**Product**
A small two-legged walking robot, moved by hobby servos.

**Who needs it, and why**
- A robot club runs walking contests for pupils aged 12 and up.
- It wants a walker whose working can be seen and which members can mend at the contest table.

**Walking**
- Walks a straight, level 1 m lane within 3 minutes, over mat joints up to 3 mm high.
- Steps of at least 45 mm.
- Can stop and stand at any moment with one foot off the floor.
- Has a face that turns at least 60° to either side.

**Size and supply**
- Standing at rest, everything fits in a carrying case 250 mm wide, 200 mm deep and 550 mm high.
- No more than 1 kg, ready to walk.
- 6 V nominal, carried on board, from cells that any shop sells; one set lasts a 10-minute bout.

**Must work with**
- The club's stock of standard servos: case 40 x 20 mm, ear holes 48 x 10 mm apart, 25-tooth shaft, 0.35 N m rated, 0.54 N m peak, 300°/s, 90° of turn to either side, 300 mm leads.
- The club's 433 MHz hand transmitters.

**Safety and care**
- One switch stops all drives.
- Cells put in backwards do no harm.
- Nothing ends in a bare point that could meet a face.
- Members can replace any servo with hand tools.
- Used indoors, in the dry.

**Volume and maker**
- 10 a year.
- The maker is a small model workshop with wood and metal machines, printers, a laser cutter, casting and electronics benches, and the usual catalogue suppliers.

The designer's answer:

**What the brief asks of the machine**

Stopping on one foot means that the weight must lie over the standing sole before the other foot lifts. That is the main load case: about 0.87 kg on one leg, doubled for a footfall. The lane time allows this slow gait.

**1. Lean the torso and leave out the ankles**

Ankles that roll and pitch would add four servos, about 178 g with horns, at the feet. Instead, hip and knee turn by equal angles, so the shin stays upright and the sole level. A tall torso leans sideways to move the weight.

- Torso, neck and arm weigh about 188 g. With the arm raised, their centre is 140 mm above the waist axis. Leaning 45° moves the robot's weight by 188 x 140 x 0.71 / 870 = 21 mm.
- The sole's inner edge is 14.2 mm from the robot's middle, so the weight falls about 7 mm inside it.
- With the arm hanging, the shift is only about 16 mm. The arm is therefore a counterweight as well as the head.

**2. Nine axes**

One waist, two hip rolls, two hip pitches, two knees, a neck and an arm. Leaning alone lifts nothing, and bending hip and knee by 10° lifts the foot only 1.2 mm while it slides 14 mm forward, so hip roll lifts it first. Rolling the standing hip 8° raises the free foot's inner edge by 34.2 x sin 8° + 204 x (1 - cos 8°) = 6.7 mm. Hip and knee are 79 mm apart, so a swing of ±20° gives a step of 2 x 79 x sin 20° = 54 mm.

| Axis | Needs | Working |
|---|---|---|
| Waist | 0.23 N m | 0.188 kg, 140 mm up, at 45° of lean plus 8° of hip roll, with the 73 g arm turned 47 mm toward the lean |
| Hip roll, free leg | 0.09 N m | 0.25 kg, about 37 mm outboard of the axis at 8° of roll |
| Hip pitch, free leg | 0.09 N m | thigh and shin held at 50° |
| Knee | 0.25 N m | 0.79 kg, about 32 mm behind the knee when the leading leg takes it all |
| Neck, arm | under 0.05 N m | 73 g at 64 mm |

A servo is rated at 0.35 N m. If torque follows voltage, 0.28 N m is left at 4.8 V. The knee uses nearly all of that, so its heating is to be tested. A doubled footfall asks 0.50 N m of it, but the peak at 4.8 V is 0.43 N m: missed, until steps are shorter and the supply's resistance lower.

**3. Let the servo shafts carry the joints**

A second pivot behind each servo would stiffen it, but needs another cheek of wood per joint, bored in line with the shaft. Here each joint is a six-armed horn screwed to wood, and the output shaft takes the bending. Play in the gears therefore reaches the feet.

**4. Turn the middle waist servo over**

The three waist servos stand side by side, shafts forward, at 20 mm pitch. Their horns are 32 mm across, so neighbours at one height would collide. Turning the middle one over separates the shafts by only 28.3 mm. Raising it another 13 mm, the thickness of a wood block, gives 38.6 mm.

That also lets the torso's lower end pass the hip blocks: its corners sweep 18.7 mm, and the blocks come no nearer than 19.7 mm. Three blocks and two plates fill the steps and make two halves that slide together.

**5. Cross the hip axes in one block**

A 13 x 38 x 35 mm block takes the roll horn on its rear edge and the pitch horn on its outer face. The roll horn sits 0.7 mm inboard of the edge's middle, so that the thigh's servo clears its arm tips when the leg swings back.

**6. Hold each ear according to its load**

The waist servos hang by both ears, in rubber grommets. The other six stand on one ear, where rubber would act as a hinge, so brass bushes let the screws clamp the ear flat.

The thigh is the hard case. On one foot, 0.79 kg acts 24.5 mm inboard of the ears: 0.19 N m. With about 2 mm from the screws to the centre of the ear's pressure, each of two screws pulls 46 N. The edge would press the pine at an estimated 5 MPa, against about 2.5 MPa that it bears. A galvanised steel plate, 20 x 18.5 x 1 mm, under both ears brings that to an estimated 0.6 MPa.

**7. Solid pine in stock sections**

At ten a year, nothing repays a mould. Plywood boxes would need glued corners and could not be unscrewed. Planed pine of 6 x 89, 13 x 38 and 19 x 19 mm gives most of the larger wooden pieces by crosscutting and drilling. This asks for plain rectangles, with the horns on planed faces.

The waist plates and neck strip are resawn to 7.5 mm. In 6 mm stock, an ear screw 4 mm from one face would have 0.9 mm of wood beside it.

**8. Feet**

Each is 89 x 160 x 6 mm, with the shin at its inner edge. The feet stand 28.4 mm apart, and the width lies outboard, where the lean carries the weight. Four 3 mm pads at the corners keep a slightly cupped board from rocking.

**9. Supply and control**

- Four AA cells in series give 6 V. AAA cells are lighter but hold far less. The holders sit on the fronts of the thighs, where they help to balance the waist servos behind the hips.
- Cells, wires, fuses and transistors have about 0.62 ohm. Walking at about 2 A leaves 4.8 V. Nine stalled servos, 0.67 ohm together, draw 6 / 1.29 = 4.7 A and leave 3.1 V. A step-up stage keeps the controller and receiver running.
- A single jammed servo trips no fuse, and at up to 1 A and 6 V it can get hot enough to burn a finger. Before release, the board must be made to cut the servos' supply when one stays near stall. Walking takes about 2 A in all, which hides one jammed servo, so a way to measure each servo's current has to be worked out; limit and time are to be found by test, since a loaded knee must not trip it and a trip lets the robot fall.
- A slide switch turns off two back-to-back transistors, which cut all servos and also block a set of cells that is reversed as a whole. It stands on the board's rear face, 12 mm below the top edge, where a finger can reach it above the leads' loops. A strap fuse joins the two cells in each holder.
- The transistors can't block a single reversed cell: the other three would charge it, so that it could leak or burst. A slotted guard of FR4, 0.8 mm thick, therefore lies on each plus contact. A cell's nub is 1.2 mm high and reaches through the 6.5 mm slot; the minus end is flat and wider, and stops 0.8 mm short. The slot is open toward the front, so that cells still go straight in.
- The 46 x 115 mm FR4 board stands behind the waist with its headers facing back. Its lower end narrows to 22 mm, which leaves 3.2 mm to each shin.
- The aerial rises 165 mm from the receiver and ends in a closed ring 14 mm across.

**10. Leads**

They run in loose loops outside the frame, held by six stick-on clips. The battery wires are tied down on the hip servos, so the hips bend the loop and not the solder joints. The arm's lead needs a 100 mm extension.

**Making**

- Wood: crosscut, rout the shin corners and lead notches, drill 1.4 mm pilots.
- Ear plates: laser-cut and tumbled.
- Contact guards: sawn from 0.8 mm FR4, drilled and slotted.
- Board: etched, placed and soldered.
- Bought: servos, horns, screws, grommets, sleeves, bushes, holders, cells, fuses, switch, receiver, eyes, plugs, ties and clips.

**Assembly and service**

1. On each servo, fit the ear screws, then centre it and fit its horn. The wood later covers the horn's centre screw, so neutrals are trimmed in software.
2. Build the legs. The knee and hip-pitch horn screws pass beside the case.
3. Build the upper body on the middle waist servo, and screw the legs to the outer two. Turn these three horns a quarter, so that their screws clear the case.
4. Slide the waist together, fit three closing screws and tie the cases.
5. Glue the guards to the holders' plus contacts. Fit the board, leads, receiver, holders, cells and eyes.

To replace a waist or hip-roll servo, the waist must be opened again. That means unscrewing the board, cutting a tie and lifting the taped extension socket off one closing screw. A hip-pitch servo carries a battery holder and a tie mount, and a hip-roll servo a lead clip; these must be peeled off and stuck on again.

**Check against the brief**

- 1 m in 3 minutes: 19 steps of 5.4 s, about 103 s; slip and straightness to be tested.
- Step of 45 mm: met by geometry, 54 mm.
- Mat joints of 3 mm: not shown. 6.7 mm of lift as the swing begins, less about 2.7 mm as a trailing leg passes upright and about 0.9 mm as the ears tilt, leaves 3.1 mm before gear play. The standing leg must straighten before the other swings; to be tested.
- Stopping on one foot: about 7 mm of margin with the face ahead, 4 mm with it turned away from the lean; to be tested.
- Face turning 60°: met, 90° each way.
- Case: met, about 206 wide, 180 deep and 495 mm high with the aerial.
- 1 kg: met on estimate. The first budget is 820 g; servos, cells, wood and the rest add up to nearer 870 g.
- 6 V: met, 4 x 1.5 V. Ten-minute bout: to be tested at 2 A, or 0.33 Ah. The knee needs 0.25 / 0.35 x 6 = 4.3 V to the end, so the cells' sag has to be worked out from their data sheet.
- Club servos: fit met, with 40 x 20 mm cases, ear holes 48 x 10 mm apart and 25-tooth horns; knee torque missed at a doubled footfall. 433 MHz transmitters: range to be tested.
- One switch: the slide switch on the board's rear face cuts all servos; to be tested. The joints go limp and the robot may fall.
- Reversed cells: met by geometry. A nub reaches 1.2 - 0.8 = 0.4 mm beyond the guard's thickness, while a reversed cell's flat end stops 0.8 mm short of the plus contact, so no current flows; to be tested with several makes of cell, both ways round.
- Jammed servo: missed. It can burn a finger until the board can tell it from a loaded one and cut it off.
- No bare point: met; the aerial ends in a ring, and screw tips stay in the wood.
- Servo replacement by hand tools: met, but slow at the waist and hips, where it also takes fresh tape and ties.
- Ten a year: met with stock wood and no special tooling.
- Indoors, in the dry: met; bare pine and an open board need no sealing there.
- Working in view: met, no servo is boxed in.

The model still lacks the stall cut-off.

**Open weak spots**

- It has no axis to steer with; if it drifts out of the lane, one must be added.
- Inward hip roll ends at about 8°, where the feet meet; the controller must stop it sooner.
- Some leads touch lightly at the ends of the hip, neck and arm ranges, and must be rerouted there.

design.py (build123d, millimetres) builds the pieces and their assembly, and ends with product, the parts list, where each made piece names the folder of its shop programs. Its other words: bodies: what moves as one, the first standing still; joins: how the copies of a body hold; joints: a tree, each at 0 in the pose drawn; cables: drawn only; order: each copy with the way it comes from, and how far; show: about six seconds of the product at work; yearly: how many are made in a year; spec: the ratings, loads, sizes and flows of such a product; drives: what moves each axis; tools: tool points with their payload; balances: it walks, flies, swims or balances. Part 1 of 2:

FILE: design.py
"""A wooden biped walker with nine hobby servos. x is its left, y its back, z up."""
import math

from build123d import *


# Planed softwood as sold: 6 x 89, 13 x 38 and 19 x 19
THIN, THICK, WIDE, SQUARE, FOOT_W = 6, 13, 38, 19, 89
PLATE_T = 7.5  # waist plates and neck strip are resawn from 13 x 38: ear screws would split the edge of 6 mm stock

# Screws: No. 2 in wood, M2.5 in the servo shafts
SCREW_D, SHORT_L, LONG_L = 2.2, 12.7, 16
PAN_D, PAN_H, SUNK_D = 4.2, 1.8, 4.4
WASHER_D, WASHER_T, SCREW_PITCH = 6, 0.5, 0.8  # the ear screws' washer head laps an ear's hole by 0.8 a side
PILOT_D, PILOT_DEPTH, EAR_PILOT_DEPTH, BOARD_PILOT_DEPTH, CLEAR_D = 1.4, 11, 14, 9.4, 2.4
CENTRE_D, CENTRE_L, CENTRE_HEAD_D, CENTRE_HEAD_H = 2.5, 6, 5, 2.1

# Standard hobby servo: shaft along z, ears' underside on z = 0, lead at the near end (+x)
SERVO_L, SERVO_W, SERVO_UP, SERVO_DOWN, SERVO_NEAR = 40, 20, 9, 25.5, 10
SERVO_FAR = SERVO_L - SERVO_NEAR
SERVO_MID = SERVO_NEAR - SERVO_L / 2
SERVO_SEAMS, SERVO_SLOPE = (-2.5, -20), (6, 4)
EAR_SPAN, EAR_W, EAR_T, EAR_HOLE, EAR_SLOT = 54, 18.5, 2.5, 4.4, 2.6
EAR_PITCH, EAR_ACROSS = 48, 10
EAR_OUT = (EAR_PITCH - SERVO_L) / 2  # from the case's end to its ear holes
NEAR_EAR, FAR_EAR = SERVO_MID + EAR_PITCH / 2, SERVO_MID - EAR_PITCH / 2
COLLAR_D, COLLAR_H, RIDGE_L, RIDGE_W = 13, 1.3, 14, 8
BOOT_L, BOOT_W, BOOT_T, BOOT_Z = 2.5, 6, 3, -22.5
CASE_SCREW_D, CASE_SCREW_HEAD, CASE_SCREW_L, CASE_SCREW_IN = 1.8, 3.2, 27, 2.3
SPLINE_D, SPLINE_TEETH, SPLINE_CUT, SPLINE_TOP, SHAFT_SUNK = 5.9, 25, 0.3, 13.6, 4  # 25-tooth standard servo spline
SERVO_RATED, SERVO_PEAK, SERVO_SPEED, SERVO_TURN, SERVO_AMPS, VOLTS = 0.35, 0.54, 300, 90, 1, 6

# Six-armed horn, in the servo's coordinates
HORN_FACE, HORN_T, HORN_D, HORN_DISC, HORN_HUB, HORN_WEB = 17, 2.5, 32, 15, 9, 1
HORN_ARMS, HORN_ROOT, HORN_TIP, HORN_LOW = 6, 6, 4.6, 10.8
HORN_HOLE = 2
HORN_HOLE_PITCH, HORN_SPARE_HOLE = 3, 1.3
EDGE_ARMS, FACE_ARMS = (12.8, (0, 180)), (14.2, (60, 120, 240, 300))  # radius and angles of the outermost holes, which are staggered

# The waist's three servos hang between both their ears, in grommets on sleeves
GROMMET_D, GROMMET_LIP, SLEEVE_D, SLEEVE_FLANGE_D, SLEEVE_FLANGE_T = 6.4, 1.5, 3, 5, 0.3
SQUEEZE = SLEEVE_FLANGE_T  # the sleeve's flange and the screw's head each sink this far into a lip, a fifth of it
SEAT = GROMMET_LIP  # from the ear to the wood
SPACER_H = 2.5  # a grommet cut in half

# The other six stand on one ear, where rubber would be a hinge: it is screwed down flat, through bushes that fill its holes.
BUSH_D, BUSH_L, BUSH_FLANGE_T = 4.3, 2.3, 0.5  # 0.1 under the hole and 0.2 short of the seat, so that the flange clamps the ear
# Standing on one foot pries at a thigh's ear with 0.19 N m: 46 N on each screw, 17 MPa in the ear and 5 MPa under its toe, which would dent pine.
# A steel plate under both ears spreads that to 0.6 MPa on the link. A 2 g footfall doubles these; pine bears 2.5 MPa, and each screw holds 380 N.
EAR_PLATE_W, EAR_PLATE_T, EAR_PLATE_R = 18.5, 1, 1  # narrower than the link, which alone spaces the two cases

# Legs
FOOT_L, PAD, PAD_T = 160, 12, 3
SOLE_PITCH = 9  # the four screws under each shin
SHIN_L, KNEE_DOWN, SHIN_CORNER = 132, 16, (13, 7)
LINK_L = SERVO_W
THIGH = 2 * SERVO_FAR + SQUARE
KNEE_Z = PAD_T + THIN + SHIN_L - KNEE_DOWN
HIP_Z = KNEE_Z + THIGH
HIP_X = SERVO_W
ROLL_INSET = 0.7  # the roll horn sits this far inboard on its block, so that the thigh's servo swings back past its arm tips
LEG_X = HIP_X + ROLL_INSET  # the middle of hip block and shin
BLOCK_L, BLOCK_BACK = 35, 16  # the edge that carries the roll horn lies a horn's radius behind the pitch axis

# Waist, from the middle of the hip axis
WAIST_W, WAIST_D, CLOSING_Y = 3 * SERVO_W, SERVO_DOWN - SEAT, 10  # flush with the cases; the closing screws stand clear of the board screws' tips
WAIST_PLAY = 0.5  # at each end of a block, as the halves slide together; the cases' round corners lead in, and their grommets yield
WAIST_BLOCK_L = SERVO_W - 2 * WAIST_PLAY
NOTCH_W, NOTCH_D, NOTCH_R = 10, 6, 2
WAIST_Y = BLOCK_BACK + HORN_FACE + SEAT  # the wood's front face
WAIST_AXIS_Z = SERVO_FAR + THICK - SERVO_NEAR

# Torso, from the waist axis; head, from the neck horn
TORSO_L, TORSO_DOWN = 131, 17.5  # the lower end's corners swing past the hip blocks at any hip roll
TORSO_TOP = TORSO_L - TORSO_DOWN
STRIP_L, STRIP_SCREWS = 46, (31, 40)  # screws from the strip's top
STRIP_TOP = TORSO_TOP + SERVO_DOWN
NECK_Y = BLOCK_BACK - SERVO_FAR
NECK_Z = TORSO_TOP + SERVO_DOWN + HORN_FACE
NECK_REACH, ARM_L = 21, 143
EYE_D, EYE_H, EYE_BACK_T, EYE_WALL, PUPIL_D, PUPIL_T = 37, 8, 0.8, 0.3, 23, 0.5
EYE_PITCH, EYE_DOWN = 44, 15
TAPE_T, EYE_TAPE, HOLDER_TAPE, RECEIVER_TAPE = 1, (60, 12), (45, 19), (45, 12)

TORSO_ROLL, NECK_TURN, ARM_SWING = 4, -18, -13
ARM_CENTRE = 90 - 360 / SPLINE_TEETH  # the arm's horn is set a quarter turn on, less one tooth

# Holder for two AA cells (IEC LR6), cells along x
CELL_D, CELL_L, CELL_NUB_D, CELL_NUB_H = 14.3, 50.3, 5.1, 1.2
HOLDER_L, HOLDER_W, HOLDER_H, HOLDER_WALL, HOLDER_FLOOR, CELL_PITCH = 56.5, 31.5, 15, 1.2, 1.2, 14.8
CONTACT_T, CONTACT_W, SPRING_WIRE, SPRING_SQUEEZE = 0.4, 9, 0.7, 0.3
EYELET_D, EYELET_BORE, EYELET_OUT = 3, 1.2, 1.5  # each contact is riveted through the end wall, and soldered to outside
FUSE_BODY, FUSE_STRAP = (7, 11, 1), (5, 22, 0.15)  # resettable strap fuse, the only link between a holder's two cells
HOLDER_X, HOLDER_DOWN = LEG_X + 27.5, 18.5  # the holder swings 1 clear of the hip horn's screw heads
CELL_Z = HOLDER_FLOOR + CELL_D / 2
CELL_ROWS = {pole: -pole * CELL_PITCH / 2 for pole in (-1, 1)}  # y of the cell that turns this pole to the leads' end, +x
CONTACT_X = HOLDER_L / 2 - HOLDER_WALL - CONTACT_T  # the contacts' inner faces
GUARD_W, GUARD_T, GUARD_SLOT = 10, 0.8, 6.5  # on each plus contact: a cell's nub reaches through the slot, a flat minus end can't
EYELET_X = HOLDER_L / 2 + EYELET_OUT

# Receiver on the torso's back
RECEIVER, SHIELD, RECEIVER_Z = (54, 24, 11), (42, 20, 4), 65.5
AERIAL_D, AERIAL_L, AERIAL_AT = 0.8, 165, (-6, 9)  # stiff wire, a quarter wave at 433 MHz
RING_R = 7  # the aerial ends in a closed ring, with the cut end turned back against the stem

# Controller board, from the middle of its lower edge
BOARD_W, BOARD_L, BOARD_T, BOARD_R, BOARD_HOLE, BOARD_INSET = 46, 115, 1.6, 1, 2.7, 4
TONGUE_W, TONGUE_L = 22, 30  # its lower end is narrow, and the shins swing past it
BOARD_CORNERS = [(TONGUE_W / 2, 0), (TONGUE_W / 2, TONGUE_L), (BOARD_W / 2, TONGUE_L), (BOARD_W / 2, BOARD_L)]
BOARD_OUTLINE = [*BOARD_CORNERS, *[(-x, y) for x, y in reversed(BOARD_CORNERS)]]
BOARD_SCREWS = [(0, BOARD_INSET), (-HIP_X, BOARD_INSET + SERVO_L), (HIP_X, BOARD_INSET + SERVO_L)]
BOARD_HOLES = [*BOARD_SCREWS, (-HIP_X, BOARD_L - BOARD_INSET), (HIP_X, BOARD_L - BOARD_INSET)]  # the upper two stay empty

# Sockets on the board's open rear face, where a push goes toward the wood
PIN_PITCH, PIN, PIN_HOLE, PIN_OUT, PIN_TAIL = 2.54, 0.64, 1, 6, 3  # 2.54 mm servo header; all tails are clipped to this length
HEADER_PITCH, HEADER_Y, PLUG_L = 4.5, 56, 14
RIB_Y, RIB_W = 1.35 * PIN_PITCH, 0.3 * PIN_PITCH
PLUG_GRIP = 0.04  # a plug's contacts are this much narrower than the pins
CHANNELS = ("right knee", "right hip pitch", "right hip roll", "arm", "neck", "waist", "left hip roll", "left hip pitch", "left knee")
HEADERS = [((k - (len(CHANNELS) - 1) / 2) * HEADER_PITCH, HEADER_Y) for k in range(len(CHANNELS))]
POWER_AT, POWER_PITCH, POWER_PIN, POWER_HOLE = (0, 29), 3.96, 1.14, 1.7  # JST VH, two poles
POWER_W, POWER_D, POWER_BASE, POWER_PIN_OUT, POWER_PLUG_L = 7.9, 6.8, 3.2, 7.7, 13
RADIO_AT, RADIO_PITCH, RADIO_PIN, RADIO_HOLE = (-16, 68), 2, 0.5, 0.75  # JST PH, three poles: it takes no servo plug, and its plug fits no header
RADIO_W, RADIO_D, RADIO_H, RADIO_WALL, RADIO_FLOOR, RADIO_MATED = 7.9, 4.5, 6, 0.5, 1.8, 8
RADIO_OFF, RADIO_KEY, RADIO_PLAY = 0.55, 4, 0.1  # its pins stand off centre; the slot in its wall; the plug's play a side
SWITCH_AT, SWITCH, SWITCH_KNOB = (0, 103), (11.6, 4, 5), (3, 2, 4)  # above the leads' loops, where a finger can reach it
SWITCH_PITCH, SWITCH_PIN, SWITCH_HOLE, SWITCH_TRAVEL = 2.5, 0.5, 0.9, 2

# Leads
CORE_D, WIRE_D, WIRE_BEND, CLIP, CLIP_BRIDGE = 1.2, 1.6, 5.5, (9, 12), 10
SIDE_CLIP, TOP_CLIP_Y, TORSO_CLIP = (51, 24), 42, (6, 70)  # y and z, from the hip axis and on the torso
TIE_W, TIE_T, TIE_HEAD = 2.5, 1, (3.6, 5, 4.7)
MOUNT, MOUNT_BASE, MOUNT_SLOT, SADDLE = 12.5, 1, (3.5, 1.2), (7, 2 * WIRE_D, 2.2)  # stick-on mount for a 2.5 mm tie
MOUNT_XY, TIE_BITE = (LEG_X + 33, 2.5), 0.1  # on each hip servo's upper end; the tie sinks into the battery wires' insulation
SOCKET, SOCKET_DEPTH, SOCKET_PLAY = (4.4, 9.5, 20), 10, 0.1  # in-line socket of the arm's extension lead, for a servo plug
SOCKET_X, SOCKET_TAPE = -24, (15, 9)  # the socket's floor, beside the clip on top of the waist

BOTTOM = (Align.CENTER, Align.CENTER, Align.MIN)
X, Y, Z = Vector(1, 0, 0), Vector(0, 1, 0), Vector(0, 0, 1)


def frame(origin, z_dir, x_dir):
    return Plane(origin, x_dir=x_dir, z_dir=z_dir).location


def horn_holes(arms, inward=0):
    radius, angles = arms
    return [((radius - inward) * math.cos(math.radians(a)), (radius - inward) * math.sin(math.radians(a))) for a in angles]


def pair(pitch):
    return -pitch / 2, pitch / 2


# Holes in the wood, as (mouth, direction, diameter, depth, countersink)
def pilots(mouths, along, depth=PILOT_DEPTH):
    return [(at, along, PILOT_D, depth, 0) for at in mouths]


def sunk(mouths, along, depth=PLATE_T):
    return [(at, along, CLEAR_D, depth, SUNK_D) for at in mouths]


def drill(holes):
    for at, along, d, depth, countersink in holes:
        with Locations(Plane(at, z_dir=-Vector(along))):
            if countersink:
                CounterSinkHole(d / 2, countersink / 2, depth, counter_sink_angle=90)
            else:
                Hole(d / 2, depth)


SOLE_SCREWS = [(k - 1.5) * SOLE_PITCH for k in range(4)]
FOOT_HOLES = sunk([(0, y, 0) for y in SOLE_SCREWS], (0, 0, 1), THIN)
LINK_SCREWS = [(y, z) for y in pair(EAR_ACROSS) for z in pair(SQUARE - 2 * EAR_OUT)]
LINK_HOLES = pilots([(0, y, z) for y, z in LINK_SCREWS], (1, 0, 0), EAR_PILOT_DEPTH)
WAIST_BLOCK_HOLES = [
    *pilots([(x, 0, EAR_OUT) for x in pair(EAR_ACROSS)], (0, 1, 0), EAR_PILOT_DEPTH),
    *pilots([(0, CLOSING_Y, THICK)], (0, 0, -1), THICK),
    *pilots([(0, WAIST_D, THICK / 2)], (0, -1, 0), BOARD_PILOT_DEPTH),
]
UPPER_PLATE_HOLES = [
    *pilots([(x, 0, EAR_OUT) for x in pair(EAR_ACROSS)], (0, 1, 0), EAR_PILOT_DEPTH),
    *sunk([(x, CLOSING_Y, PLATE_T) for x in pair(2 * HIP_X)], (0, 0, -1)),
]
LOWER_PLATE_HOLES = [
    *pilots([(x + dx, 0, EAR_OUT) for x in pair(2 * HIP_X) for dx in pair(EAR_ACROSS)], (0, 1, 0), EAR_PILOT_DEPTH),
    *sunk([(0, CLOSING_Y, PLATE_T)], (0, 0, -1)),
]
TORSO_HOLES = [
    *pilots([(0, 0, z) for z, _ in horn_holes(EDGE_ARMS)], (0, -1, 0)),
    *pilots([(0, 0, STRIP_TOP - down) for down in STRIP_SCREWS], (0, -1, 0)),
]
STRIP_HOLES = [
    *pilots([(x, EAR_OUT, 0) for x in pair(EAR_ACROSS)], (0, 0, -1), EAR_PILOT_DEPTH),
    *sunk([(0, PLATE_T, -down) for down in STRIP_SCREWS], (0, -1, 0)),
]
ARM_HOLES = pilots([(x, 0, -EAR_OUT) for x in pair(EAR_ACROSS)], (0, -1, 0), EAR_PILOT_DEPTH)


def shin_holes(side):
    knee = [(side * THICK / 2, y, SHIN_L - KNEE_DOWN + z) for z, y in horn_holes(FACE_ARMS)]
    return pilots(knee, (-side, 0, 0)) + pilots([(0, y, 0) for y in SOLE_SCREWS], (0, 0, 1))


def block_holes(back, arms, inset=0):
    face = pilots([(THICK / 2, y, z) for z, y in horn_holes(arms)], (-1, 0, 0))
    return face + pilots([(-inset, back, z) for z, _ in horn_holes(EDGE_ARMS)], (0, -1, 0))


HIP_BLOCK_HOLES, NECK_BLOCK_HOLES = block_holes(BLOCK_BACK, FACE_ARMS, ROLL_INSET), block_holes(NECK_REACH, EDGE_ARMS)


# Wooden pieces
def make_foot():
    """Origin under the middle of the shin, which stands flush with the inner edge."""
    with BuildPart() as foot:
        with BuildSketch():
            with Locations(((FOOT_W - THICK) / 2, 0)):
                Rectangle(FOOT_W, FOOT_L)
        extrude(amount=THIN)
        drill(FOOT_HOLES)
    return foot.part


def make_sole_pad():
    with BuildPart() as pad:
        with BuildSketch():
            Rectangle(PAD, PAD)
        extrude(amount=PAD_T)
    return pad.part


def make_left_shin():
    along, down = SHIN_CORNER
    with BuildPart() as shin:
        with BuildSketch(Plane.YZ):
            Polygon((-WIDE / 2, 0), (WIDE / 2, 0), (WIDE / 2, SHIN_L - down), (WIDE / 2 - along, SHIN_L), (-WIDE / 2, SHIN_L), align=None)
        extrude(amount=THICK / 2, both=True)
        drill(shin_holes(1))
    return shin.part


def make_right_shin():
    with BuildPart() as shin:
        mirror(make_left_shin(), about=Plane.YZ)
    return shin.part


def make_thigh_link():
    """Origin in the face that takes the ear plate; the grain runs fore and aft."""
    with BuildPart() as link:
        with BuildSketch(Plane.XZ):
            Rectangle(SQUARE, SQUARE, align=(Align.MIN, Align.CENTER))
        extrude(amount=LINK_L / 2, both=True)
        drill(LINK_HOLES)
    return link.part


def horn_block(back, holes):
    """Origin in the middle of its thickness, on the axis of the horn that lies on +x; the other lies on the edge at y = back."""
    with BuildPart() as block:
        with BuildSketch():
            with Locations((0, back - WIDE / 2)):
                Rectangle(THICK, WIDE)
        extrude(amount=BLOCK_L / 2, both=True)
        drill(holes)
    return block.part


def make_hip_block():
    return horn_block(BLOCK_BACK, HIP_BLOCK_HOLES)


def make_neck_block():
    return horn_block(NECK_REACH, NECK_BLOCK_HOLES)


def make_waist_block():
    """Origin in the front edge of the face that lies on the servo's end."""
    with BuildPart() as block:
        with BuildSketch(Plane.YZ):
            Rectangle(WAIST_D, THICK, align=Align.MIN)
        extrude(amount=WAIST_BLOCK_L / 2, both=True)
        drill(WAIST_BLOCK_HOLES)
    return block.part


UPPER_NOTCHES, LOWER_NOTCHES = (0,), pair(2 * HIP_X)  # for the servos' leads


def waist_plate(holes, notches):
    with BuildPart() as plate:
        with BuildSketch():
            Rectangle(WAIST_W, WAIST_D, align=(Align.CENTER, Align.MIN))
            with Locations(*[(x, WAIST_D) for x in notches]):
                RectangleRounded(NOTCH_W, 2 * NOTCH_D, NOTCH_R, mode=Mode.SUBTRACT)
        extrude(amount=PLATE_T)
        drill(holes)
    return plate.part


def make_upper_plate():
    return waist_plate(UPPER_PLATE_HOLES, UPPER_NOTCHES)


def make_lower_plate():
    return waist_plate(LOWER_PLATE_HOLES, LOWER_NOTCHES)


def make_torso():
    """Origin in the rear edge, on the waist axis."""
    with BuildPart() as torso:
        with BuildSketch(Plane.XY.offset(-TORSO_DOWN)):
            Rectangle(THICK, WIDE, align=(Align.CENTER, Align.MAX))
        extrude(amount=TORSO_L)
        drill(TORSO_HOLES)
    return torso.part


def make_neck_strip():
    """Origin in the top edge of the face that lies on the torso."""
    with BuildPart() as strip:
        with BuildSketch():
            Rectangle(SQUARE, PLATE_T, align=(Align.CENTER, Align.MIN))
        extrude(amount=-STRIP_L)
        drill(STRIP_HOLES)
    return strip.part


def make_arm():
    """Origin in the top edge of the face that takes the ear."""
    with BuildPart() as arm:
        with BuildSketch():
            Rectangle(SQUARE, SQUARE, align=(Align.CENTER, Align.MAX))
        extrude(amount=-ARM_L)
        drill(ARM_HOLES)
    return arm.part


# Sheet and board
def make_ear_plate():
    """Origin in the face that lies on the thigh link."""
    with BuildPart() as plate:
        with BuildSketch():
            RectangleRounded(LINK_L, EAR_PLATE_W, EAR_PLATE_R)
            with Locations(*LINK_SCREWS):
                Circle(CLEAR_D / 2, mode=Mode.SUBTRACT)
        extrude(amount=EAR_PLATE_T)
    return plate.part


def make_controller_board():
    with BuildPart() as board:
        with BuildSketch() as outline:
            Polygon(*BOARD_OUTLINE, align=None)
            fillet(outline.vertices(), BOARD_R)
            with Locations(*BOARD_HOLES):
                Circle(BOARD_HOLE / 2, mode=Mode.SUBTRACT)
            with Locations(*HEADERS):
                with GridLocations(0, PIN_PITCH, 1, 3):
                    Circle(PIN_HOLE / 2, mode=Mode.SUBTRACT)
            with Locations(POWER_AT):
                with GridLocations(POWER_PITCH, 0, 2, 1):
                    Circle(POWER_HOLE / 2, mode=Mode.SUBTRACT)
            with Locations(RADIO_AT):
                with GridLocations(RADIO_PITCH, 0, 3, 1):
                    Circle(RADIO_HOLE / 2, mode=Mode.SUBTRACT)
            with Locations(SWITCH_AT):
                with GridLocations(SWITCH_PITCH, 0, 3, 1):
                    Circle(SWITCH_HOLE / 2, mode=Mode.SUBTRACT)
        extrude(amount=BOARD_T)
    return board.part


# The servo and what comes with it
def case_screw_places():
    return [(SERVO_MID + x, y) for x in pair(SERVO_L - 2 * CASE_SCREW_IN) for y in pair(SERVO_W - 2 * CASE_SCREW_IN)]


def make_servo_case():
    run, drop = SERVO_SLOPE
    with BuildPart() as case:
        with BuildSketch(Plane.XY.offset(-SERVO_DOWN)):
            with Locations((SERVO_MID, 0)):
                RectangleRounded(SERVO_L, SERVO_W, 1.2)
        extrude(amount=SERVO_DOWN + SERVO_UP)
        chamfer(case.faces().sort_by(Axis.Z)[0].edges(), 0.5)
        with BuildSketch(Plane.XZ):  # the gear cover slopes at its far end
            Polygon((-SERVO_FAR, SERVO_UP - drop), (run - SERVO_FAR, SERVO_UP), (-SERVO_FAR, SERVO_UP), align=None)
        extrude(amount=SERVO_W, both=True, mode=Mode.SUBTRACT)
        for z in SERVO_SEAMS:  # between gear cover, middle and bottom cover
            with BuildSketch(Plane.XY.offset(z)):
                with Locations((SERVO_MID, 0)):
                    Rectangle(SERVO_L + 1, SERVO_W + 1)
                    RectangleRounded(SERVO_L - 0.5, SERVO_W - 0.5, 1, mode=Mode.SUBTRACT)
            extrude(amount=0.3, mode=Mode.SUBTRACT)
        with BuildSketch():  # ears with slotted holes
            with Locations((SERVO_MID, 0)):
                RectangleRounded(EAR_SPAN, EAR_W, 1.2)
                with GridLocations(EAR_PITCH, EAR_ACROSS, 2, 2):
                    Circle(EAR_HOLE / 2, mode=Mode.SUBTRACT)
                with GridLocations(EAR_SPAN, EAR_ACROSS, 2, 2):
                    Rectangle(EAR_SPAN - EAR_PITCH, EAR_SLOT, mode=Mode.SUBTRACT)
        extrude(amount=EAR_T)
        with BuildSketch(Plane.XZ):  # a rib on each ear
            with Locations((SERVO_MID, EAR_T)):
                Trapezoid(EAR_SPAN - 1, 2, 18, align=(Align.CENTER, Align.MIN))
        extrude(amount=0.7, both=True)
        with BuildSketch(Plane.XY.offset(SERVO_UP)):  # collar round the shaft, ridge over the gear pin
            Circle(COLLAR_D / 2)
            SlotCenterPoint(((RIDGE_W / 2 - RIDGE_L) / 2, 0), (0, 0), RIDGE_W)
        extrude(amount=COLLAR_H)
        with Locations((0, 0, SERVO_UP + COLLAR_H)):
            Hole(SPLINE_D / 2 + 0.05, SHAFT_SUNK)
        with BuildSketch(Plane.YZ.offset(SERVO_NEAR)):  # the lead's boot
            with Locations((0, BOOT_Z)):
                RectangleRounded(BOOT_W, BOOT_T, 0.8)
        extrude(amount=BOOT_L)
        with Locations(Plane((0, 0, -SERVO_DOWN), x_dir=(1, 0, 0), z_dir=(0, 0, -1))):
            with Locations(*case_screw_places()):
                CounterBoreHole(CASE_SCREW_D / 2, CASE_SCREW_HEAD / 2 + 0.1, 1.3, CASE_SCREW_L + 1.3)
    return case.part


def make_servo_case_screws():
    with BuildPart() as screws:
        with Locations(*[(x, y, 0.1 - SERVO_DOWN) for x, y in case_screw_places()]):
            Cylinder(CASE_SCREW_HEAD / 2, 1.2, align=BOTTOM)
            Cylinder(CASE_SCREW_D / 2, CASE_SCREW_L, align=BOTTOM)
            Box(2, 0.5, 1.2, mode=Mode.SUBTRACT)
            Box(0.5, 2, 1.2, mode=Mode.SUBTRACT)
    return screws.part


def spline_outline():
    radii = (SPLINE_D / 2, SPLINE_D / 2 - SPLINE_CUT)
    turns = [k * math.pi / SPLINE_TEETH for k in range(2 * SPLINE_TEETH)]
    return [(radii[k % 2] * math.cos(t), radii[k % 2] * math.sin(t)) for k, t in enumerate(turns)]


def make_servo_output():
    with BuildPart() as output:
        with BuildSketch(Plane.XY.offset(SERVO_UP + COLLAR_H - SHAFT_SUNK)):
            Circle(SPLINE_D / 2)
        extrude(amount=SHAFT_SUNK + 0.2)
        with BuildSketch(Plane.XY.offset(SERVO_UP + COLLAR_H + 0.2)):
            Polygon(*spline_outline(), align=None)
        extrude(amount=SPLINE_TOP - SERVO_UP - COLLAR_H - 0.2)
        with Locations((0, 0, SPLINE_TOP)):
            Hole(CENTRE_D / 2, CENTRE_L)
    return output.part


def make_horn():
    with BuildPart() as horn:
        with BuildSketch(Plane.XY.offset(HORN_FACE)):
            Circle(HORN_DISC / 2)
            tip = (HORN_D - HORN_TIP) / 2
            with PolarLocations(0, HORN_ARMS):
                Polygon((0, -HORN_ROOT / 2), (tip, -HORN_TIP / 2), (tip, HORN_TIP / 2), (0, HORN_ROOT / 2), align=None)
            with PolarLocations(tip, HORN_ARMS):
                Circle(HORN_TIP / 2)
            for k, d in enumerate((HORN_HOLE, HORN_SPARE_HOLE, HORN_SPARE_HOLE)):
                with Locations(*horn_holes(EDGE_ARMS, k * HORN_HOLE_PITCH), *horn_holes(FACE_ARMS, k * HORN_HOLE_PITCH)):
                    Circle(d / 2, mode=Mode.SUBTRACT)
        extrude(amount=-HORN_T)
        with BuildSketch(Plane.XY.offset(HORN_LOW)):
            Circle(HORN_HUB / 2)
        extrude(amount=HORN_FACE - HORN_LOW)
        with BuildSketch(Plane.XY.offset(HORN_LOW)):
            Polygon(*spline_outline(), align=None)
        extrude(amount=SPLINE_TOP - HORN_LOW, mode=Mode.SUBTRACT)
        with Locations((0, 0, HORN_LOW)):  # lead-in for the spline
            Cone(SPLINE_D / 2 + 0.2, SPLINE_D / 2 - SPLINE_CUT - 0.1, 0.6, align=BOTTOM, mode=Mode.SUBTRACT)
        with Locations((0, 0, HORN_FACE)):
            CounterBoreHole(CENTRE_D / 2 + 0.1, CENTRE_HEAD_D / 2 + 0.3, HORN_FACE - SPLINE_TOP - HORN_WEB)
    return horn.part


def make_grommet():
    with BuildPart() as grommet:
        with Locations((0, 0, -GROMMET_LIP), (0, 0, EAR_T)):
            Cylinder(GROMMET_D / 2, GROMMET_LIP, align=BOTTOM)
        Cylinder(EAR_HOLE / 2, EAR_T, align=BOTTOM)
        Hole(SLEEVE_D / 2)
    return grommet.part


def make_sleeve():
    with BuildPart() as sleeve:
        with Locations((0, 0, -SEAT)):
            Cylinder(SLEEVE_FLANGE_D / 2, SLEEVE_FLANGE_T, align=BOTTOM)
            Cylinder(SLEEVE_D / 2, SEAT + EAR_T + GROMMET_LIP - SQUEEZE, align=BOTTOM)
        Hole(CLEAR_D / 2)
    return sleeve.part


def make_ear_bush():
    with BuildPart() as bush:
        with Locations((0, 0, EAR_T - BUSH_L)):
            Cylinder(BUSH_D / 2, BUSH_L, align=BOTTOM)
        chamfer(bush.faces().sort_by(Axis.Z)[0].edges(), 0.3)
        with Locations((0, 0, EAR_T)):
            Cylinder(WASHER_D / 2, BUSH_FLANGE_T, align=BOTTOM)
        Hole(CLEAR_D / 2)
    return bush.part


def make_half_grommet():
    with BuildPart() as half:
        Cylinder(GROMMET_D / 2, GROMMET_LIP, align=BOTTOM)
        Cylinder(EAR_HOLE / 2, SPACER_H, align=BOTTOM)
        Hole(SLEEVE_D / 2)
    return half.part


# Screws
def cross_recess(top, across, depth):
    with Locations((0, 0, top)):
        Box(across, across / 4, 2 * depth, mode=Mode.SUBTRACT)
        Box(across / 4, across, 2 * depth, mode=Mode.SUBTRACT)


def pan_screw(d, length, head_d, head_h, point):
    with BuildPart() as screw:
        with BuildSketch(Plane.XZ):
            Polygon((0, -length), (d / 2 - point * 0.5, -length), (d / 2, point - length), (d / 2, 0), (head_d / 2, 0),
                    (head_d / 2, head_h / 2), (head_d / 3, head_h), (0, head_h), align=None)
        revolve(axis=Axis.Z)
        cross_recess(head_h, head_d / 2, head_h / 2)
    return screw.part


def make_short_screw():
    return pan_screw(SCREW_D, SHORT_L, PAN_D, PAN_H, 1.8)


def make_ear_screw():
    with BuildPart() as screw:
        add(pan_screw(SCREW_D, LONG_L, PAN_D, PAN_H, 1.8))
        Cylinder(WASHER_D / 2, WASHER_T, align=BOTTOM)
    return screw.part


def make_centre_screw():
    return pan_screw(CENTRE_D, CENTRE_L, CENTRE_HEAD_D, CENTRE_HEAD_H, 0.4)


def make_long_screw():
    with BuildPart() as screw:
        with BuildSketch(Plane.XZ):
            Polygon((0, -LONG_L), (0.1, -LONG_L), (SCREW_D / 2, 2.6 - LONG_L), (SCREW_D / 2, (SCREW_D - SUNK_D) / 2), (SUNK_D / 2, 0), (0, 0), align=None)
        revolve(axis=Axis.Z)
        cross_recess(0, SUNK_D / 2, 0.7)
    return screw.part


# Supply
def make_cell():
    with BuildPart() as cell:
        Cylinder(CELL_D / 2, CELL_L - CELL_NUB_H, align=BOTTOM)
        chamfer(cell.edges().filter_by(GeomType.CIRCLE), 0.4)
        Cylinder(CELL_NUB_D / 2, CELL_L, align=BOTTOM)
    return cell.part


def make_holder():
    with BuildPart() as holder:
        with BuildSketch(Plane.YZ):
            Rectangle(HOLDER_W, HOLDER_H, align=(Align.CENTER, Align.MIN))
        extrude(amount=HOLDER_L / 2, both=True)
        fillet(holder.edges().filter_by(Axis.X).group_by(Axis.Z)[-1], 3)
        with BuildSketch(Plane.YZ):  # two cradles whose outer walls reach over the cells
            with Locations(*[(y, CELL_Z) for y in pair(CELL_PITCH)]):
                Circle(CELL_D / 2)
            with Locations((0, CELL_Z - 3)):
                Rectangle(CELL_PITCH + CELL_D - 0.8, HOLDER_H, align=(Align.CENTER, Align.MIN))
        extrude(amount=HOLDER_L / 2 - HOLDER_WALL, both=True, mode=Mode.SUBTRACT)
        with BuildSketch(Plane.XZ):  # room for fingers
            with Locations((0, HOLDER_H)):
                RectangleRounded(16, 18, 3)
            with Locations((0, HOLDER_H)):
                Rectangle(HOLDER_L - 2 * HOLDER_WALL, 6)
        extrude(amount=HOLDER_W, both=True, mode=Mode.SUBTRACT)
        with BuildSketch(Plane.YZ):  # for the eyelets
            with Locations(*[(y, CELL_Z) for y in pair(CELL_PITCH)]):
                Circle(EYELET_D / 2)
        extrude(amount=HOLDER_L, both=True, mode=Mode.SUBTRACT)
    return holder.part


def make_holder_contacts():
    """A plate for each cell's plus and a conical spring for its minus, each on a solder eyelet; the cells lie opposite ways."""
    height = 2 * CONTACT_X - CELL_L + SPRING_SQUEEZE
    with BuildPart() as spring:
        with BuildSketch(Plane.XZ):
            Polygon((4 - SPRING_WIRE, 0), (4, 0), (2.4, height), (2.4 - SPRING_WIRE, height), align=None)
        revolve(axis=Axis.Z)
    with BuildPart() as contacts:
        with Locations((0, 0, CELL_Z)):
            with GridLocations(2 * CONTACT_X + CONTACT_T, CELL_PITCH, 2, 2):
                Box(CONTACT_T, CONTACT_W, CONTACT_W)
        with Locations(*[frame((-pole * CONTACT_X, y, CELL_Z), (pole, 0, 0), (0, 0, 1)) for pole, y in CELL_ROWS.items()]):
            add(spring.part)
        with BuildSketch(*[Plane(end * (CONTACT_X + CONTACT_T) * X + CELL_Z * Z, x_dir=Y, z_dir=end * X) for end in (-1, 1)]):
            with GridLocations(CELL_PITCH, 0, 2, 1):
                Circle(EYELET_D / 2)
                Circle(EYELET_BORE / 2, mode=Mode.SUBTRACT)
        extrude(amount=HOLDER_WALL + EYELET_OUT)
    return contacts.part


def make_contact_guard():
    """Origin in the face that lies on a plus contact; the slot opens along x, to the side where the cells go in."""
    with BuildPart() as guard:
        with BuildSketch():
            Rectangle(CONTACT_W, GUARD_W)
            Circle(GUARD_SLOT / 2, mode=Mode.SUBTRACT)
            Rectangle(CONTACT_W, GUARD_SLOT, align=(Align.MIN, Align.CENTER), mode=Mode.SUBTRACT)
        extrude(amount=GUARD_T)
    return guard.part


def make_cell_fuse():
    """Its two tabs are soldered to a holder's lower eyelets, which keep it off the plastic."""
    with BuildPart() as fuse:
        Box(*FUSE_STRAP, align=BOTTOM)
        Box(*FUSE_BODY, align=BOTTOM)
    return fuse.part


def tape(size):
    with BuildPart() as strip:
        Box(*size, TAPE_T, align=BOTTOM)
    return strip.part


def make_holder_tape():
    return tape(HOLDER_TAPE)


def make_eye_tape():
    return tape(EYE_TAPE)


def make_receiver_tape():
    return tape(RECEIVER_TAPE)


def make_socket_tape():
    return tape(SOCKET_TAPE)


def make_receiver():
    with BuildPart() as receiver:
        Box(*RECEIVER, align=BOTTOM)
        fillet(receiver.edges().filter_by(Axis.Z), 1)
    return receiver.part


def make_receiver_shield():
    with BuildPart() as shield:
        with Locations((2, 0, RECEIVER[2])):
            Box(*SHIELD, align=BOTTOM)
        fillet(shield.faces().sort_by(Axis.Z)[-1].edges(), 0.6)
    return shield.part


def make_header():
    """Bare pins, as on any hobby servo board: with the supply in the middle, a plug that is turned round does no harm."""
    with BuildPart() as header:
        Box(PIN_PITCH, 3 * PIN_PITCH, PIN_PITCH, align=BOTTOM)
        with Locations((0, 0, -PIN_TAIL)):
            with GridLocations(0, PIN_PITCH, 1, 3):
                Box(PIN, PIN, PIN_TAIL + PIN_PITCH + PIN_OUT, align=BOTTOM)
    return header.part


def make_plug():
    with BuildPart() as plug:
        with BuildSketch(Plane.XY.offset(PIN_PITCH)):
            Rectangle(PIN_PITCH, 3 * PIN_PITCH)
            with Locations((PIN_PITCH / 2, RIB_Y)):
                Rectangle(0.8, RIB_W, align=(Align.MIN, Align.CENTER))  # this rib marks the signal contact
        extrude(amount=PLUG_L)
        with Locations((0, 0, PIN_PITCH)):
            with GridLocations(0, PIN_PITCH, 1, 3):
                Box(PIN - PLUG_GRIP, PIN - PLUG_GRIP, PIN_OUT + 1, align=BOTTOM, mode=Mode.SUBTRACT)
    return plug.part


def make_extension_socket():
    """Origin in the floor of its shroud; a slot for the plug's rib keys it."""
    with BuildPart() as socket:
        with Locations((0, 0, SOCKET_DEPTH - SOCKET[2])):
            Box(*SOCKET, align=BOTTOM)
        Box(PIN_PITCH + 2 * SOCKET_PLAY, 3 * PIN_PITCH + 2 * SOCKET_PLAY, SOCKET_DEPTH, align=BOTTOM, mode=Mode.SUBTRACT)
        chamfer(socket.faces().sort_by(Axis.Z)[-1].inner_wires()[0].edges(), 0.3)
        with Locations((SOCKET[0] / 2, RIB_Y)):
            Box(SOCKET[0], RIB_W + 2 * SOCKET_PLAY, SOCKET_DEPTH, align=BOTTOM, mode=Mode.SUBTRACT)
        with GridLocations(0, PIN_PITCH, 1, 3):
            Box(PIN, PIN, PIN_OUT, align=BOTTOM)
    return socket.part


def make_power_header():
    with BuildPart() as header:
        Box(POWER_W, POWER_D, POWER_BASE, align=BOTTOM)
        with Locations((0, POWER_D / 2 + 0.6)):  # the wall that keys the plug
            Box(POWER_W - 2, 1.2, POWER_BASE + 6, align=BOTTOM)
        with Locations((0, 0, -PIN_TAIL)):
            with GridLocations(POWER_PITCH, 0, 2, 1):
                Box(POWER_PIN, POWER_PIN, PIN_TAIL + POWER_BASE + POWER_PIN_OUT, align=BOTTOM)
    return header.part


def make_power_plug():
    with BuildPart() as plug:
        with Locations((0, 0, POWER_BASE)):
            Box(POWER_W, POWER_D - 0.2, POWER_PLUG_L, align=BOTTOM)
            with GridLocations(POWER_PITCH, 0, 2, 1):
                Box(POWER_PIN - PLUG_GRIP, POWER_PIN - PLUG_GRIP, POWER_PIN_OUT + 1, align=BOTTOM, mode=Mode.SUBTRACT)
    return plug.part


def make_receiver_header():
    with BuildPart() as header:
        with Locations((0, RADIO_OFF)):
            Box(RADIO_W, RADIO_D, RADIO_H, align=BOTTOM)
        with BuildSketch(Plane.XY.offset(RADIO_FLOOR)):
            with Locations((0, RADIO_OFF)):
                Rectangle(RADIO_W - 2 * RADIO_WALL, RADIO_D - 2 * RADIO_WALL)
                Rectangle(RADIO_KEY, RADIO_D, align=(Align.CENTER, Align.MAX))  # the slot that keys the plug
        extrude(amount=RADIO_H, mode=Mode.SUBTRACT)
        with Locations((0, 0, -PIN_TAIL)):
            with GridLocations(RADIO_PITCH, 0, 3, 1):
                Box(RADIO_PIN, RADIO_PIN, PIN_TAIL + RADIO_H - RADIO_WALL, align=BOTTOM)
    return header.part


def make_receiver_plug():
    with BuildPart() as plug:
        with BuildSketch(Plane.XY.offset(RADIO_FLOOR)):
            with Locations((0, RADIO_OFF)):
                Rectangle(RADIO_W - 2 * (RADIO_WALL + RADIO_PLAY), RADIO_D - 2 * (RADIO_WALL + RADIO_PLAY))
                Rectangle(RADIO_KEY - 2 * RADIO_PLAY, RADIO_D / 2, align=(Align.CENTER, Align.MAX))
        extrude(amount=RADIO_MATED - RADIO_FLOOR)
        with GridLocations(RADIO_PITCH, 0, 3, 1):
            Box(RADIO_PIN - PLUG_GRIP, RADIO_PIN - PLUG_GRIP, RADIO_H, align=BOTTOM, mode=Mode.SUBTRACT)
    return plug.part


def make_slide_switch():
    """Its knob slides sideways, along the board."""
    with BuildPart() as switch:
        Box(*SWITCH, align=BOTTOM)
        with Locations((SWITCH_TRAVEL / 2, 0, SWITCH[2])):
            Box(*SWITCH_KNOB, align=BOTTOM)
        with Locations((0, 0, -PIN_TAIL)):
            with GridLocations(SWITCH_PITCH, 0, 3, 1):
                Box(SWITCH_PIN, SWITCH_PIN, PIN_TAIL + 1, align=BOTTOM)
    return switch.part


def make_lead_clip():
    """Self-adhesive; the leads run through it along x. Its gate is drawn shut"""
    with BuildPart() as clip:
        with BuildSketch(Plane.YZ):
            Rectangle(CLIP[1], 1, align=(Align.CENTER, Align.MIN))
            RectangleRounded(7, CLIP_BRIDGE, 1, align=(Align.CENTER, Align.MIN))
            with Locations((0, 1)):
                Rectangle(5, CLIP_BRIDGE - 2, align=(Align.CENTER, Align.MIN), mode=Mode.SUBTRACT)
        extrude(amount=CLIP[0] / 2, both=True)
    return clip.part


def make_cable_tie():
    """Drawn tight round the three waist servos, its tail cut off."""
    around = (WAIST_W, SERVO_UP + SERVO_DOWN)
    with BuildPart() as tie:
        with BuildSketch():
            RectangleRounded(around[0] + 2 * TIE_T, around[1] + 2 * TIE_T, TIE_T + 0.2)
            RectangleRounded(*around, 0.2, mode=Mode.SUBTRACT)
        extrude(amount=TIE_W / 2, both=True)
        with Locations(((WAIST_W + TIE_HEAD[0]) / 2, 0)):
            Box(*TIE_HEAD)
    return tie.part


def make_tie_mount():
    """Self-adhesive; the wires lie on its saddle along x, and the tie passes under it."""
    with BuildPart() as mount:
        with BuildSketch():
            RectangleRounded(MOUNT, MOUNT, 1)
        extrude(amount=MOUNT_BASE)
        with Locations((0, 0, MOUNT_BASE)):
            Box(*SADDLE, align=BOTTOM)
            Box(MOUNT_SLOT[0], MOUNT, MOUNT_SLOT[1], align=BOTTOM, mode=Mode.SUBTRACT)
    return mount.part


def make_wire_tie():
    """Drawn tight round a mount's saddle and a holder's two wires, its tail cut off. Origin under the mount."""
    around = (SADDLE[1], SADDLE[2] - MOUNT_SLOT[1] + WIRE_D - TIE_BITE)
    with BuildPart() as tie:
        with BuildSketch(Plane.YZ):
            with Locations((0, MOUNT_BASE + MOUNT_SLOT[1] + around[1] / 2)):
                RectangleRounded(around[0] + 2 * TIE_T, around[1] + 2 * TIE_T, TIE_T)
                Rectangle(*around, mode=Mode.SUBTRACT)
        extrude(amount=TIE_W / 2, both=True)
        with Locations((0, (around[0] + TIE_HEAD[0]) / 2, MOUNT_BASE + MOUNT_SLOT[1] - TIE_T)):
            Box(TIE_HEAD[2], *TIE_HEAD[:2], align=BOTTOM)
    return tie.part


# Eyes
def make_eye_back():
    with BuildPart() as back:
        Cylinder(EYE_D / 2, EYE_BACK_T, align=BOTTOM)
    return back.part


def make_eye_dome():
    with BuildPart() as dome:
        with BuildSketch(Plane.XZ):
            with Locations((0, EYE_BACK_T)):
                Ellipse(EYE_D / 2, EYE_H)
                Ellipse(EYE_D / 2 - EYE_WALL, EYE_H - EYE_WALL, mode=Mode.SUBTRACT)
                Rectangle(EYE_D, EYE_D, align=Align.MIN, mode=Mode.INTERSECT)
        revolve(axis=Axis.Z)
    return dome.part


def make_pupil():
    with BuildPart() as pupil:
        with Locations((0, 0, EYE_BACK_T)):
            Cylinder(PUPIL_D / 2, PUPIL_T, align=BOTTOM)
    return pupil.part


# Where the links lie
SIDES = {"right": -1, "left": 1}
WAIST_AT = Pos(0, 0, HIP_Z)
TORSO_AT = WAIST_AT * Pos(0, 0, WAIST_AXIS_Z) * Rot(Y=TORSO_ROLL)
NECK_AT = TORSO_AT * Pos(0, NECK_Y, NECK_Z) * Rot(Z=NECK_TURN)
ARM_AT = NECK_AT * Pos(0, -NECK_REACH, THICK / 2) * Rot(Y=ARM_SWING)
ARM_TOP_AT = ARM_AT * Pos(0, -HORN_FACE, -SERVO_FAR)
BOARD_AT = WAIST_AT * frame((0, WAIST_Y + WAIST_D + SPACER_H + BOARD_T, THICK / 2 - SERVO_NEAR - BOARD_INSET), -Y, X)
EYES_AT = ARM_TOP_AT * frame((0, -SQUARE, -EYE_DOWN), -Y, X)
RECEIVER_AT = TORSO_AT * frame((0, BLOCK_BACK, RECEIVER_Z), Y, Z)
HOLDERS_AT = [WAIST_AT * frame((s * HOLDER_X, -SERVO_W / 2, -HOLDER_DOWN), -Y, Z) for s in SIDES.values()]
HIP_FACE_X = LEG_X + THICK / 2
LINK_X = HIP_FACE_X + HORN_FACE + EAR_PLATE_T
WAIST_TOP = SERVO_FAR + THICK + PLATE_T
MOUNTS_AT = {name: WAIST_AT * frame((s * MOUNT_XY[0], MOUNT_XY[1], SERVO_NEAR), Z, Y) for name, s in SIDES.items()}
SOCKET_AT = WAIST_AT * frame((SOCKET_X, TOP_CLIP_Y, WAIST_TOP + TAPE_T + SOCKET[0] / 2), X, -Z)
CLIPS_AT = {  # x points along the leads, toward the board
    **{f"{name} thigh": WAIST_AT * frame((s * (LINK_X + SQUARE), 0, -THIGH / 2), s * X, Z) for name, s in SIDES.items()},
    **{f"{name} side": WAIST_AT * frame((s * WAIST_W / 2, *SIDE_CLIP), s * X, Y) for name, s in SIDES.items()},
    "top": WAIST_AT * frame((0, TOP_CLIP_Y, WAIST_TOP), Z, -X),
    "torso": TORSO_AT * frame((THICK / 2, *TORSO_CLIP), X, Y),
}


def on_rear(at):
    return BOARD_AT * Pos(*at) * Rot(Y=180)


def servo_at(link, face, shaft, along):
    """Places a servo or horn: face is the middle of the horn's face, along points to the case's far end or along an arm."""
    return link * frame(Vector(face) - shaft * HORN_FACE, shaft, -along)


# Each axis: case, horn, the ears that are screwed down, the horn arms that are screwed down
SERVOS = {}
for name, s in SIDES.items():
    roll = servo_at(WAIST_AT, (s * HIP_X, BLOCK_BACK, 0), -Y, Z)
    pitch = servo_at(WAIST_AT, (s * HIP_FACE_X, 0, 0), -s * X, -Z)
    knee = servo_at(WAIST_AT, (s * HIP_FACE_X, 0, -THIGH), -s * X, Z)
    SERVOS[f"{name} hip roll"] = (roll, roll, (NEAR_EAR, FAR_EAR), EDGE_ARMS)
    SERVOS[f"{name} hip pitch"] = (pitch, pitch, (FAR_EAR,), FACE_ARMS)
    SERVOS[f"{name} knee"] = (knee, knee, (FAR_EAR,), FACE_ARMS)
SERVOS["waist"] = (servo_at(WAIST_AT, (0, BLOCK_BACK, WAIST_AXIS_Z), -Y, -Z), servo_at(TORSO_AT, (0, BLOCK_BACK, 0), -Y, -Z), (NEAR_EAR, FAR_EAR), EDGE_ARMS)
SERVOS["neck"] = (servo_at(TORSO_AT, (0, NECK_Y, NECK_Z), Z, Y), servo_at(NECK_AT, (0, 0, 0), Z, X), (FAR_EAR,), EDGE_ARMS)
SERVOS["arm"] = (servo_at(ARM_AT, (0, 0, 0), Y, -Z), servo_at(NECK_AT, (0, -NECK_REACH, THICK / 2), Y, X), (FAR_EAR,), EDGE_ARMS)
CASES_AT = [case for case, *_ in SERVOS.values()]
HORNS_AT = [horn for _, horn, *_ in SERVOS.values()]
EARS_AT = [(name, case * Pos(x, y)) for name, (case, _, ears, _) in SERVOS.items() for x in ears for y in pair(EAR_ACROSS)]
CUSHIONED = [name for name, (_, _, ears, _) in SERVOS.items() if len(ears) == 2]
GROMMETS_AT = [(name, at) for name, at in EARS_AT if name in CUSHIONED]
BUSHES_AT = [(name, at) for name, at in EARS_AT if name not in CUSHIONED]
EAR_SCREWS_AT = [(name, at * Pos(Z=EAR_T + (GROMMET_LIP - SQUEEZE if name in CUSHIONED else BUSH_FLANGE_T))) for name, at in EARS_AT]
HORN_SCREWS_AT = [(name, horn * frame((x, y, HORN_FACE - HORN_T), -Z, X)) for name, (_, horn, _, arms) in SERVOS.items() for x, y in horn_holes(arms)]
FEET_AT = [Pos(s * LEG_X, 0, PAD_T) * Rot(Z=90 - 90 * s) for s in SIDES.values()]
UPPER_PLATE_AT = WAIST_AT * Pos(0, WAIST_Y, SERVO_FAR + THICK)
LOWER_PLATE_AT = WAIST_AT * Pos(0, WAIST_Y, -SERVO_NEAR) * Rot(Y=180)
STRIP_AT = TORSO_AT * Pos(0, BLOCK_BACK, STRIP_TOP)
LINKS_AT = [WAIST_AT * Pos(s * LINK_X, 0, -THIGH / 2) * Rot(Y=90 - 90 * s) for s in SIDES.values()]


def sunk_screws(place, holes):
    return [place * Plane(at, z_dir=-Vector(along)).location for at, along, _, _, countersink in holes if countersink]


if __name__ == "__main__":
    foot, pad, link, hip_block, waist_block = make_foot(), make_sole_pad(), make_thigh_link(), make_hip_block(), make_waist_block()
    case, case_screws, output, horn = make_servo_case(), make_servo_case_screws(), make_servo_output(), make_horn()
    grommet, sleeve, bush, half_grommet = make_grommet(), make_sleeve(), make_ear_bush(), make_half_grommet()
    header, plug = make_header(), make_plug()
    short_screw, long_screw, ear_screw, centre_screw = make_short_screw(), make_long_screw(), make_ear_screw(), make_centre_screw()
    holder, contacts, cell, holder_tape = make_holder(), make_holder_contacts(), make_cell(), make_holder_tape()
    eye_back, eye_dome, pupil, clip = make_eye_back(), make_eye_dome(), make_pupil(), make_lead_clip()
    ear_plate, cell_fuse, tie_mount, wire_tie = make_ear_plate(), make_cell_fuse(), make_tie_mount(), make_wire_tie()
    contact_guard = make_contact_guard()
    eyes = [EYES_AT * Pos(x, 0, TAPE_T) for x in pair(EYE_PITCH)]
    holders = [at * Pos(Z=TAPE_T) for at in HOLDERS_AT]
    assembly = Compound(children=[
        UPPER_PLATE_AT * make_upper_plate(),  # Upper plate-1
        LOWER_PLATE_AT * make_lower_plate(),  # Lower plate-1
        *[WAIST_AT * Pos(x, WAIST_Y, SERVO_FAR) * waist_block for x in pair(2 * HIP_X)],  # Waist block

        WAIST_AT * Pos(0, WAIST_Y, THICK - SERVO_NEAR) * Rot(Y=180) * waist_block,  # Waist block-3
        *[WAIST_AT * Pos(s * LEG_X, 0, 0) * Rot(Y=90 - 90 * s) * hip_block for s in SIDES.values()],  # Hip block
        *[at * link for at in LINKS_AT],  # Thigh link
        *[at * frame((0, 0, 0), -X, Y) * ear_plate for at in LINKS_AT],  # Ear plate
        Pos(-LEG_X, 0, PAD_T + THIN) * make_right_shin(),  # Right shin-1
        Pos(LEG_X, 0, PAD_T + THIN) * make_left_shin(),  # Left shin-1
        *[at * foot for at in FEET_AT],  # Foot
        *[at * Pos((FOOT_W - THICK) / 2 + x, y, -PAD_T) * pad for at in FEET_AT for x in pair(FOOT_W - PAD) for y in pair(FOOT_L - PAD)],  # Sole pad
        TORSO_AT * Pos(Y=BLOCK_BACK) * make_torso(),  # Torso-1
        STRIP_AT * make_neck_strip(),  # Neck strip-1
        NECK_AT * frame((0, 0, THICK / 2), -X, -Z) * make_neck_block(),  # Neck block-1
        ARM_TOP_AT * make_arm(),  # Arm-1
        *[at * case for at in CASES_AT],  # Servo case
        *[at * case_screws for at in CASES_AT],  # Servo case screws
        *[at * output for at in HORNS_AT],  # Servo output
        *[at * horn for at in HORNS_AT],  # Horn
        *[at * Pos(Z=SPLINE_TOP + HORN_WEB) * centre_screw for at in HORNS_AT],  # Centre screw
        *[at * short_screw for _, at in HORN_SCREWS_AT],  # Short screw
        *[at * grommet for _, at in GROMMETS_AT],  # Grommet
        *[at * sleeve for _, at in GROMMETS_AT],  # Sleeve
        *[at * bush for _, at in BUSHES_AT],  # Ear bush
        *[at * ear_screw for _, at in EAR_SCREWS_AT],  # Ear screw
        *[at * long_screw for place in FEET_AT for at in sunk_screws(place, FOOT_HOLES)],  # Long screw
        *[at * long_screw for at in sunk_screws(UPPER_PLATE_AT, UPPER_PLATE_HOLES) + sunk_screws(LOWER_PLATE_AT, LOWER_PLATE_HOLES)],  # Long screw
        *[at * long_screw for at in sunk_screws(STRIP_AT, STRIP_HOLES)],  # Long screw
        BOARD_AT * make_controller_board(),  # Controller board-1
        *[BOARD_AT * Pos(x, y, BOARD_T) * half_grommet for x, y in BOARD_SCREWS],  # Half grommet
        *[on_rear(at) * short_screw for at in BOARD_SCREWS],  # Short screw
        *[on_rear(at) * header for at in HEADERS],  # Header
        *[on_rear(at) * plug for at in HEADERS],  # Plug
        SOCKET_AT * Pos(Z=-PIN_PITCH) * plug,  # Plug-10
        SOCKET_AT * make_extension_socket(),  # Extension socket-1
        WAIST_AT * Pos((SOCKET_X + SOCKET_DEPTH - WAIST_W / 2) / 2, TOP_CLIP_Y, WAIST_TOP) * make_socket_tape(),  # Socket tape-1
        on_rear(POWER_AT) * make_power_header(),  # Power header-1
        on_rear(POWER_AT) * make_power_plug(),  # Power plug-1
        on_rear(RADIO_AT) * make_receiver_header(),  # Receiver header-1
        on_rear(RADIO_AT) * make_receiver_plug(),  # Receiver plug-1
        on_rear(SWITCH_AT) * make_slide_switch(),  # Slide switch-1
        WAIST_AT * Pos(0, BLOCK_BACK + HORN_FACE + (SERVO_DOWN - SERVO_UP) / 2, WAIST_AXIS_Z / 2) * make_cable_tie(),  # Cable tie-1
        *[at * clip for at in CLIPS_AT.values()],  # Lead clip
        *[at * tie_mount for at in MOUNTS_AT.values()],  # Tie mount
        *[MOUNTS_AT[name] * Rot(Z=90 - 90 * s) * wire_tie for name, s in SIDES.items()],  # Wire tie
        *[at * holder_tape for at in HOLDERS_AT],  # Holder tape
        *[at * holder for at in holders],  # Battery holder
        *[at * contacts for at in holders],  # Battery contacts
        *[at * frame((pole * CONTACT_X, y, CELL_Z), -pole * X, Z) * contact_guard for at in holders for pole, y in CELL_ROWS.items()],  # Contact guard
        *[at * frame((-EYELET_X, 0, CELL_Z), -X, Z) * cell_fuse for at in holders],  # Cell fuse
        *[at * frame((pole * (CONTACT_X - CELL_L), y, CELL_Z), pole * X, Z) * cell for at in holders for pole, y in CELL_ROWS.items()],  # Cell
        RECEIVER_AT * make_receiver_tape(),  # Receiver tape-1
        RECEIVER_AT * Pos(Z=TAPE_T) * make_receiver(),  # Receiver-1
        RECEIVER_AT * Pos(Z=TAPE_T) * make_receiver_shield(),  # Receiver shield-1
        EYES_AT * make_eye_tape(),  # Eye tape-1
        *[at * eye_back for at in eyes],  # Eye back
        *[at * eye_dome for at in eyes],  # Eye dome
        *[at * Rot(Z=ARM_SWING + TORSO_ROLL) * Pos(Y=(PUPIL_D - EYE_D) / 2 + EYE_WALL + 0.05) * pupil for at in eyes],  # Pupil
    ])


def wood(folder):
    return {"folder": folder, "material": "pine", "finish": "pine"}


def bought(name, material, finish, grams, **more):
    return {"bought": name, "material": material, "finish": finish, "grams": grams, **more}


def numbered(piece, *numbers):
    return [f"{piece}-{n}" for n in numbers]


def of_servo(name, *pieces):
    return [f"{piece}-{list(SERVOS).index(name) + 1}" for piece in pieces]


def at_ears(name, *pieces):
    places = {"Grommet": GROMMETS_AT, "Sleeve": GROMMETS_AT, "Ear bush": BUSHES_AT, "Ear screw": EAR_SCREWS_AT}
    return [f"{piece}-{k}" for piece in pieces for k, (owner, _) in enumerate(places[piece], 1) if owner == name]


def lead_clip(where):
    return f"Lead clip-{list(CLIPS_AT).index(where) + 1}"


def horn_screws(name):
    return [f"Short screw-{k}" for k, (owner, _) in enumerate(HORN_SCREWS_AT, 1) if owner == name]


def case_side(name):
    return of_servo(name, "Servo case", "Servo case screws") + at_ears(name, "Grommet", "Sleeve", "Ear bush", "Ear screw")


def horn_side(name):
    return of_servo(name, "Servo output", "Horn", "Centre screw") + horn_screws(name)


def point(place, at=(0, 0, 0)):
    return [round(v, 3) for v in (place * Pos(at)).position]


def way(place, along=(0, 0, 1)):
    return [round(v, 5) for v in (place * Pos(along)).position - place.position]


def hinge(name, on, moves, axis, centre=0):
    """The range is the servo's own. A hip rolls 8 inward before the feet meet and 80 outward before it meets the torso."""
    return {"name": name, "type": "hinge", "on": on, "moves": moves, "at": point(SERVOS[name][0], (0, 0, SERVO_UP)),
            "axis": list(axis), "range": [centre - SERVO_TURN, centre + SERVO_TURN]}


SERVO = "hobby servo standard 43 g, nylon gears, 0.54 N m, 4.8 to 6 V, 1 A, lead 300 mm"
HOLDER = "battery holder 2 x AA, open, four solder eyelets, 3 V"
EYE = "googly eye 37 mm"
RADIO = "radio control receiver module, 3.3 V 10 mA, pulse output"
pieces = {
    **{name: wood(name.lower().replace(" ", "_")) for name in ("Upper plate", "Lower plate", "Waist block", "Hip block", "Thigh link", "Right shin",
                                                               "Left shin", "Foot", "Sole pad", "Torso", "Neck strip", "Neck block", "Arm")},
    "Ear plate": {"folder": "ear_plate", "material": "galvanised steel DX51D", "finish": "zinc steel"},
    "Controller board": {"folder": "controller_board", "material": "FR4", "finish": "#1d5a38 plastic"},
    "Contact guard": {"folder": "contact_guard", "material": "FR4", "finish": "#c9c79c plastic"},
    "Servo case": bought(SERVO, "PA6-GF30", "black plastic", 39.5),
    "Servo case screws": bought(SERVO, "steel", "nickel", 2),
    "Servo output": bought(SERVO, "PA6", "white plastic", 1.5, threads=[
        {"male": False, "d": CENTRE_D, "pitch": 0.45, "from": [0, 0, SPLINE_TOP], "to": [0, 0, SPLINE_TOP - CENTRE_L]}]),
    "Horn": bought("six-armed servo horn 32 mm, 25 teeth, outer holes opened to 2 mm", "PA6", "black plastic", 1.4),
    "Centre screw": {"bought": "ISO7045 M2.5x6"},
    "Short screw": {"bought": "TAPPING 2.2x12.7"},
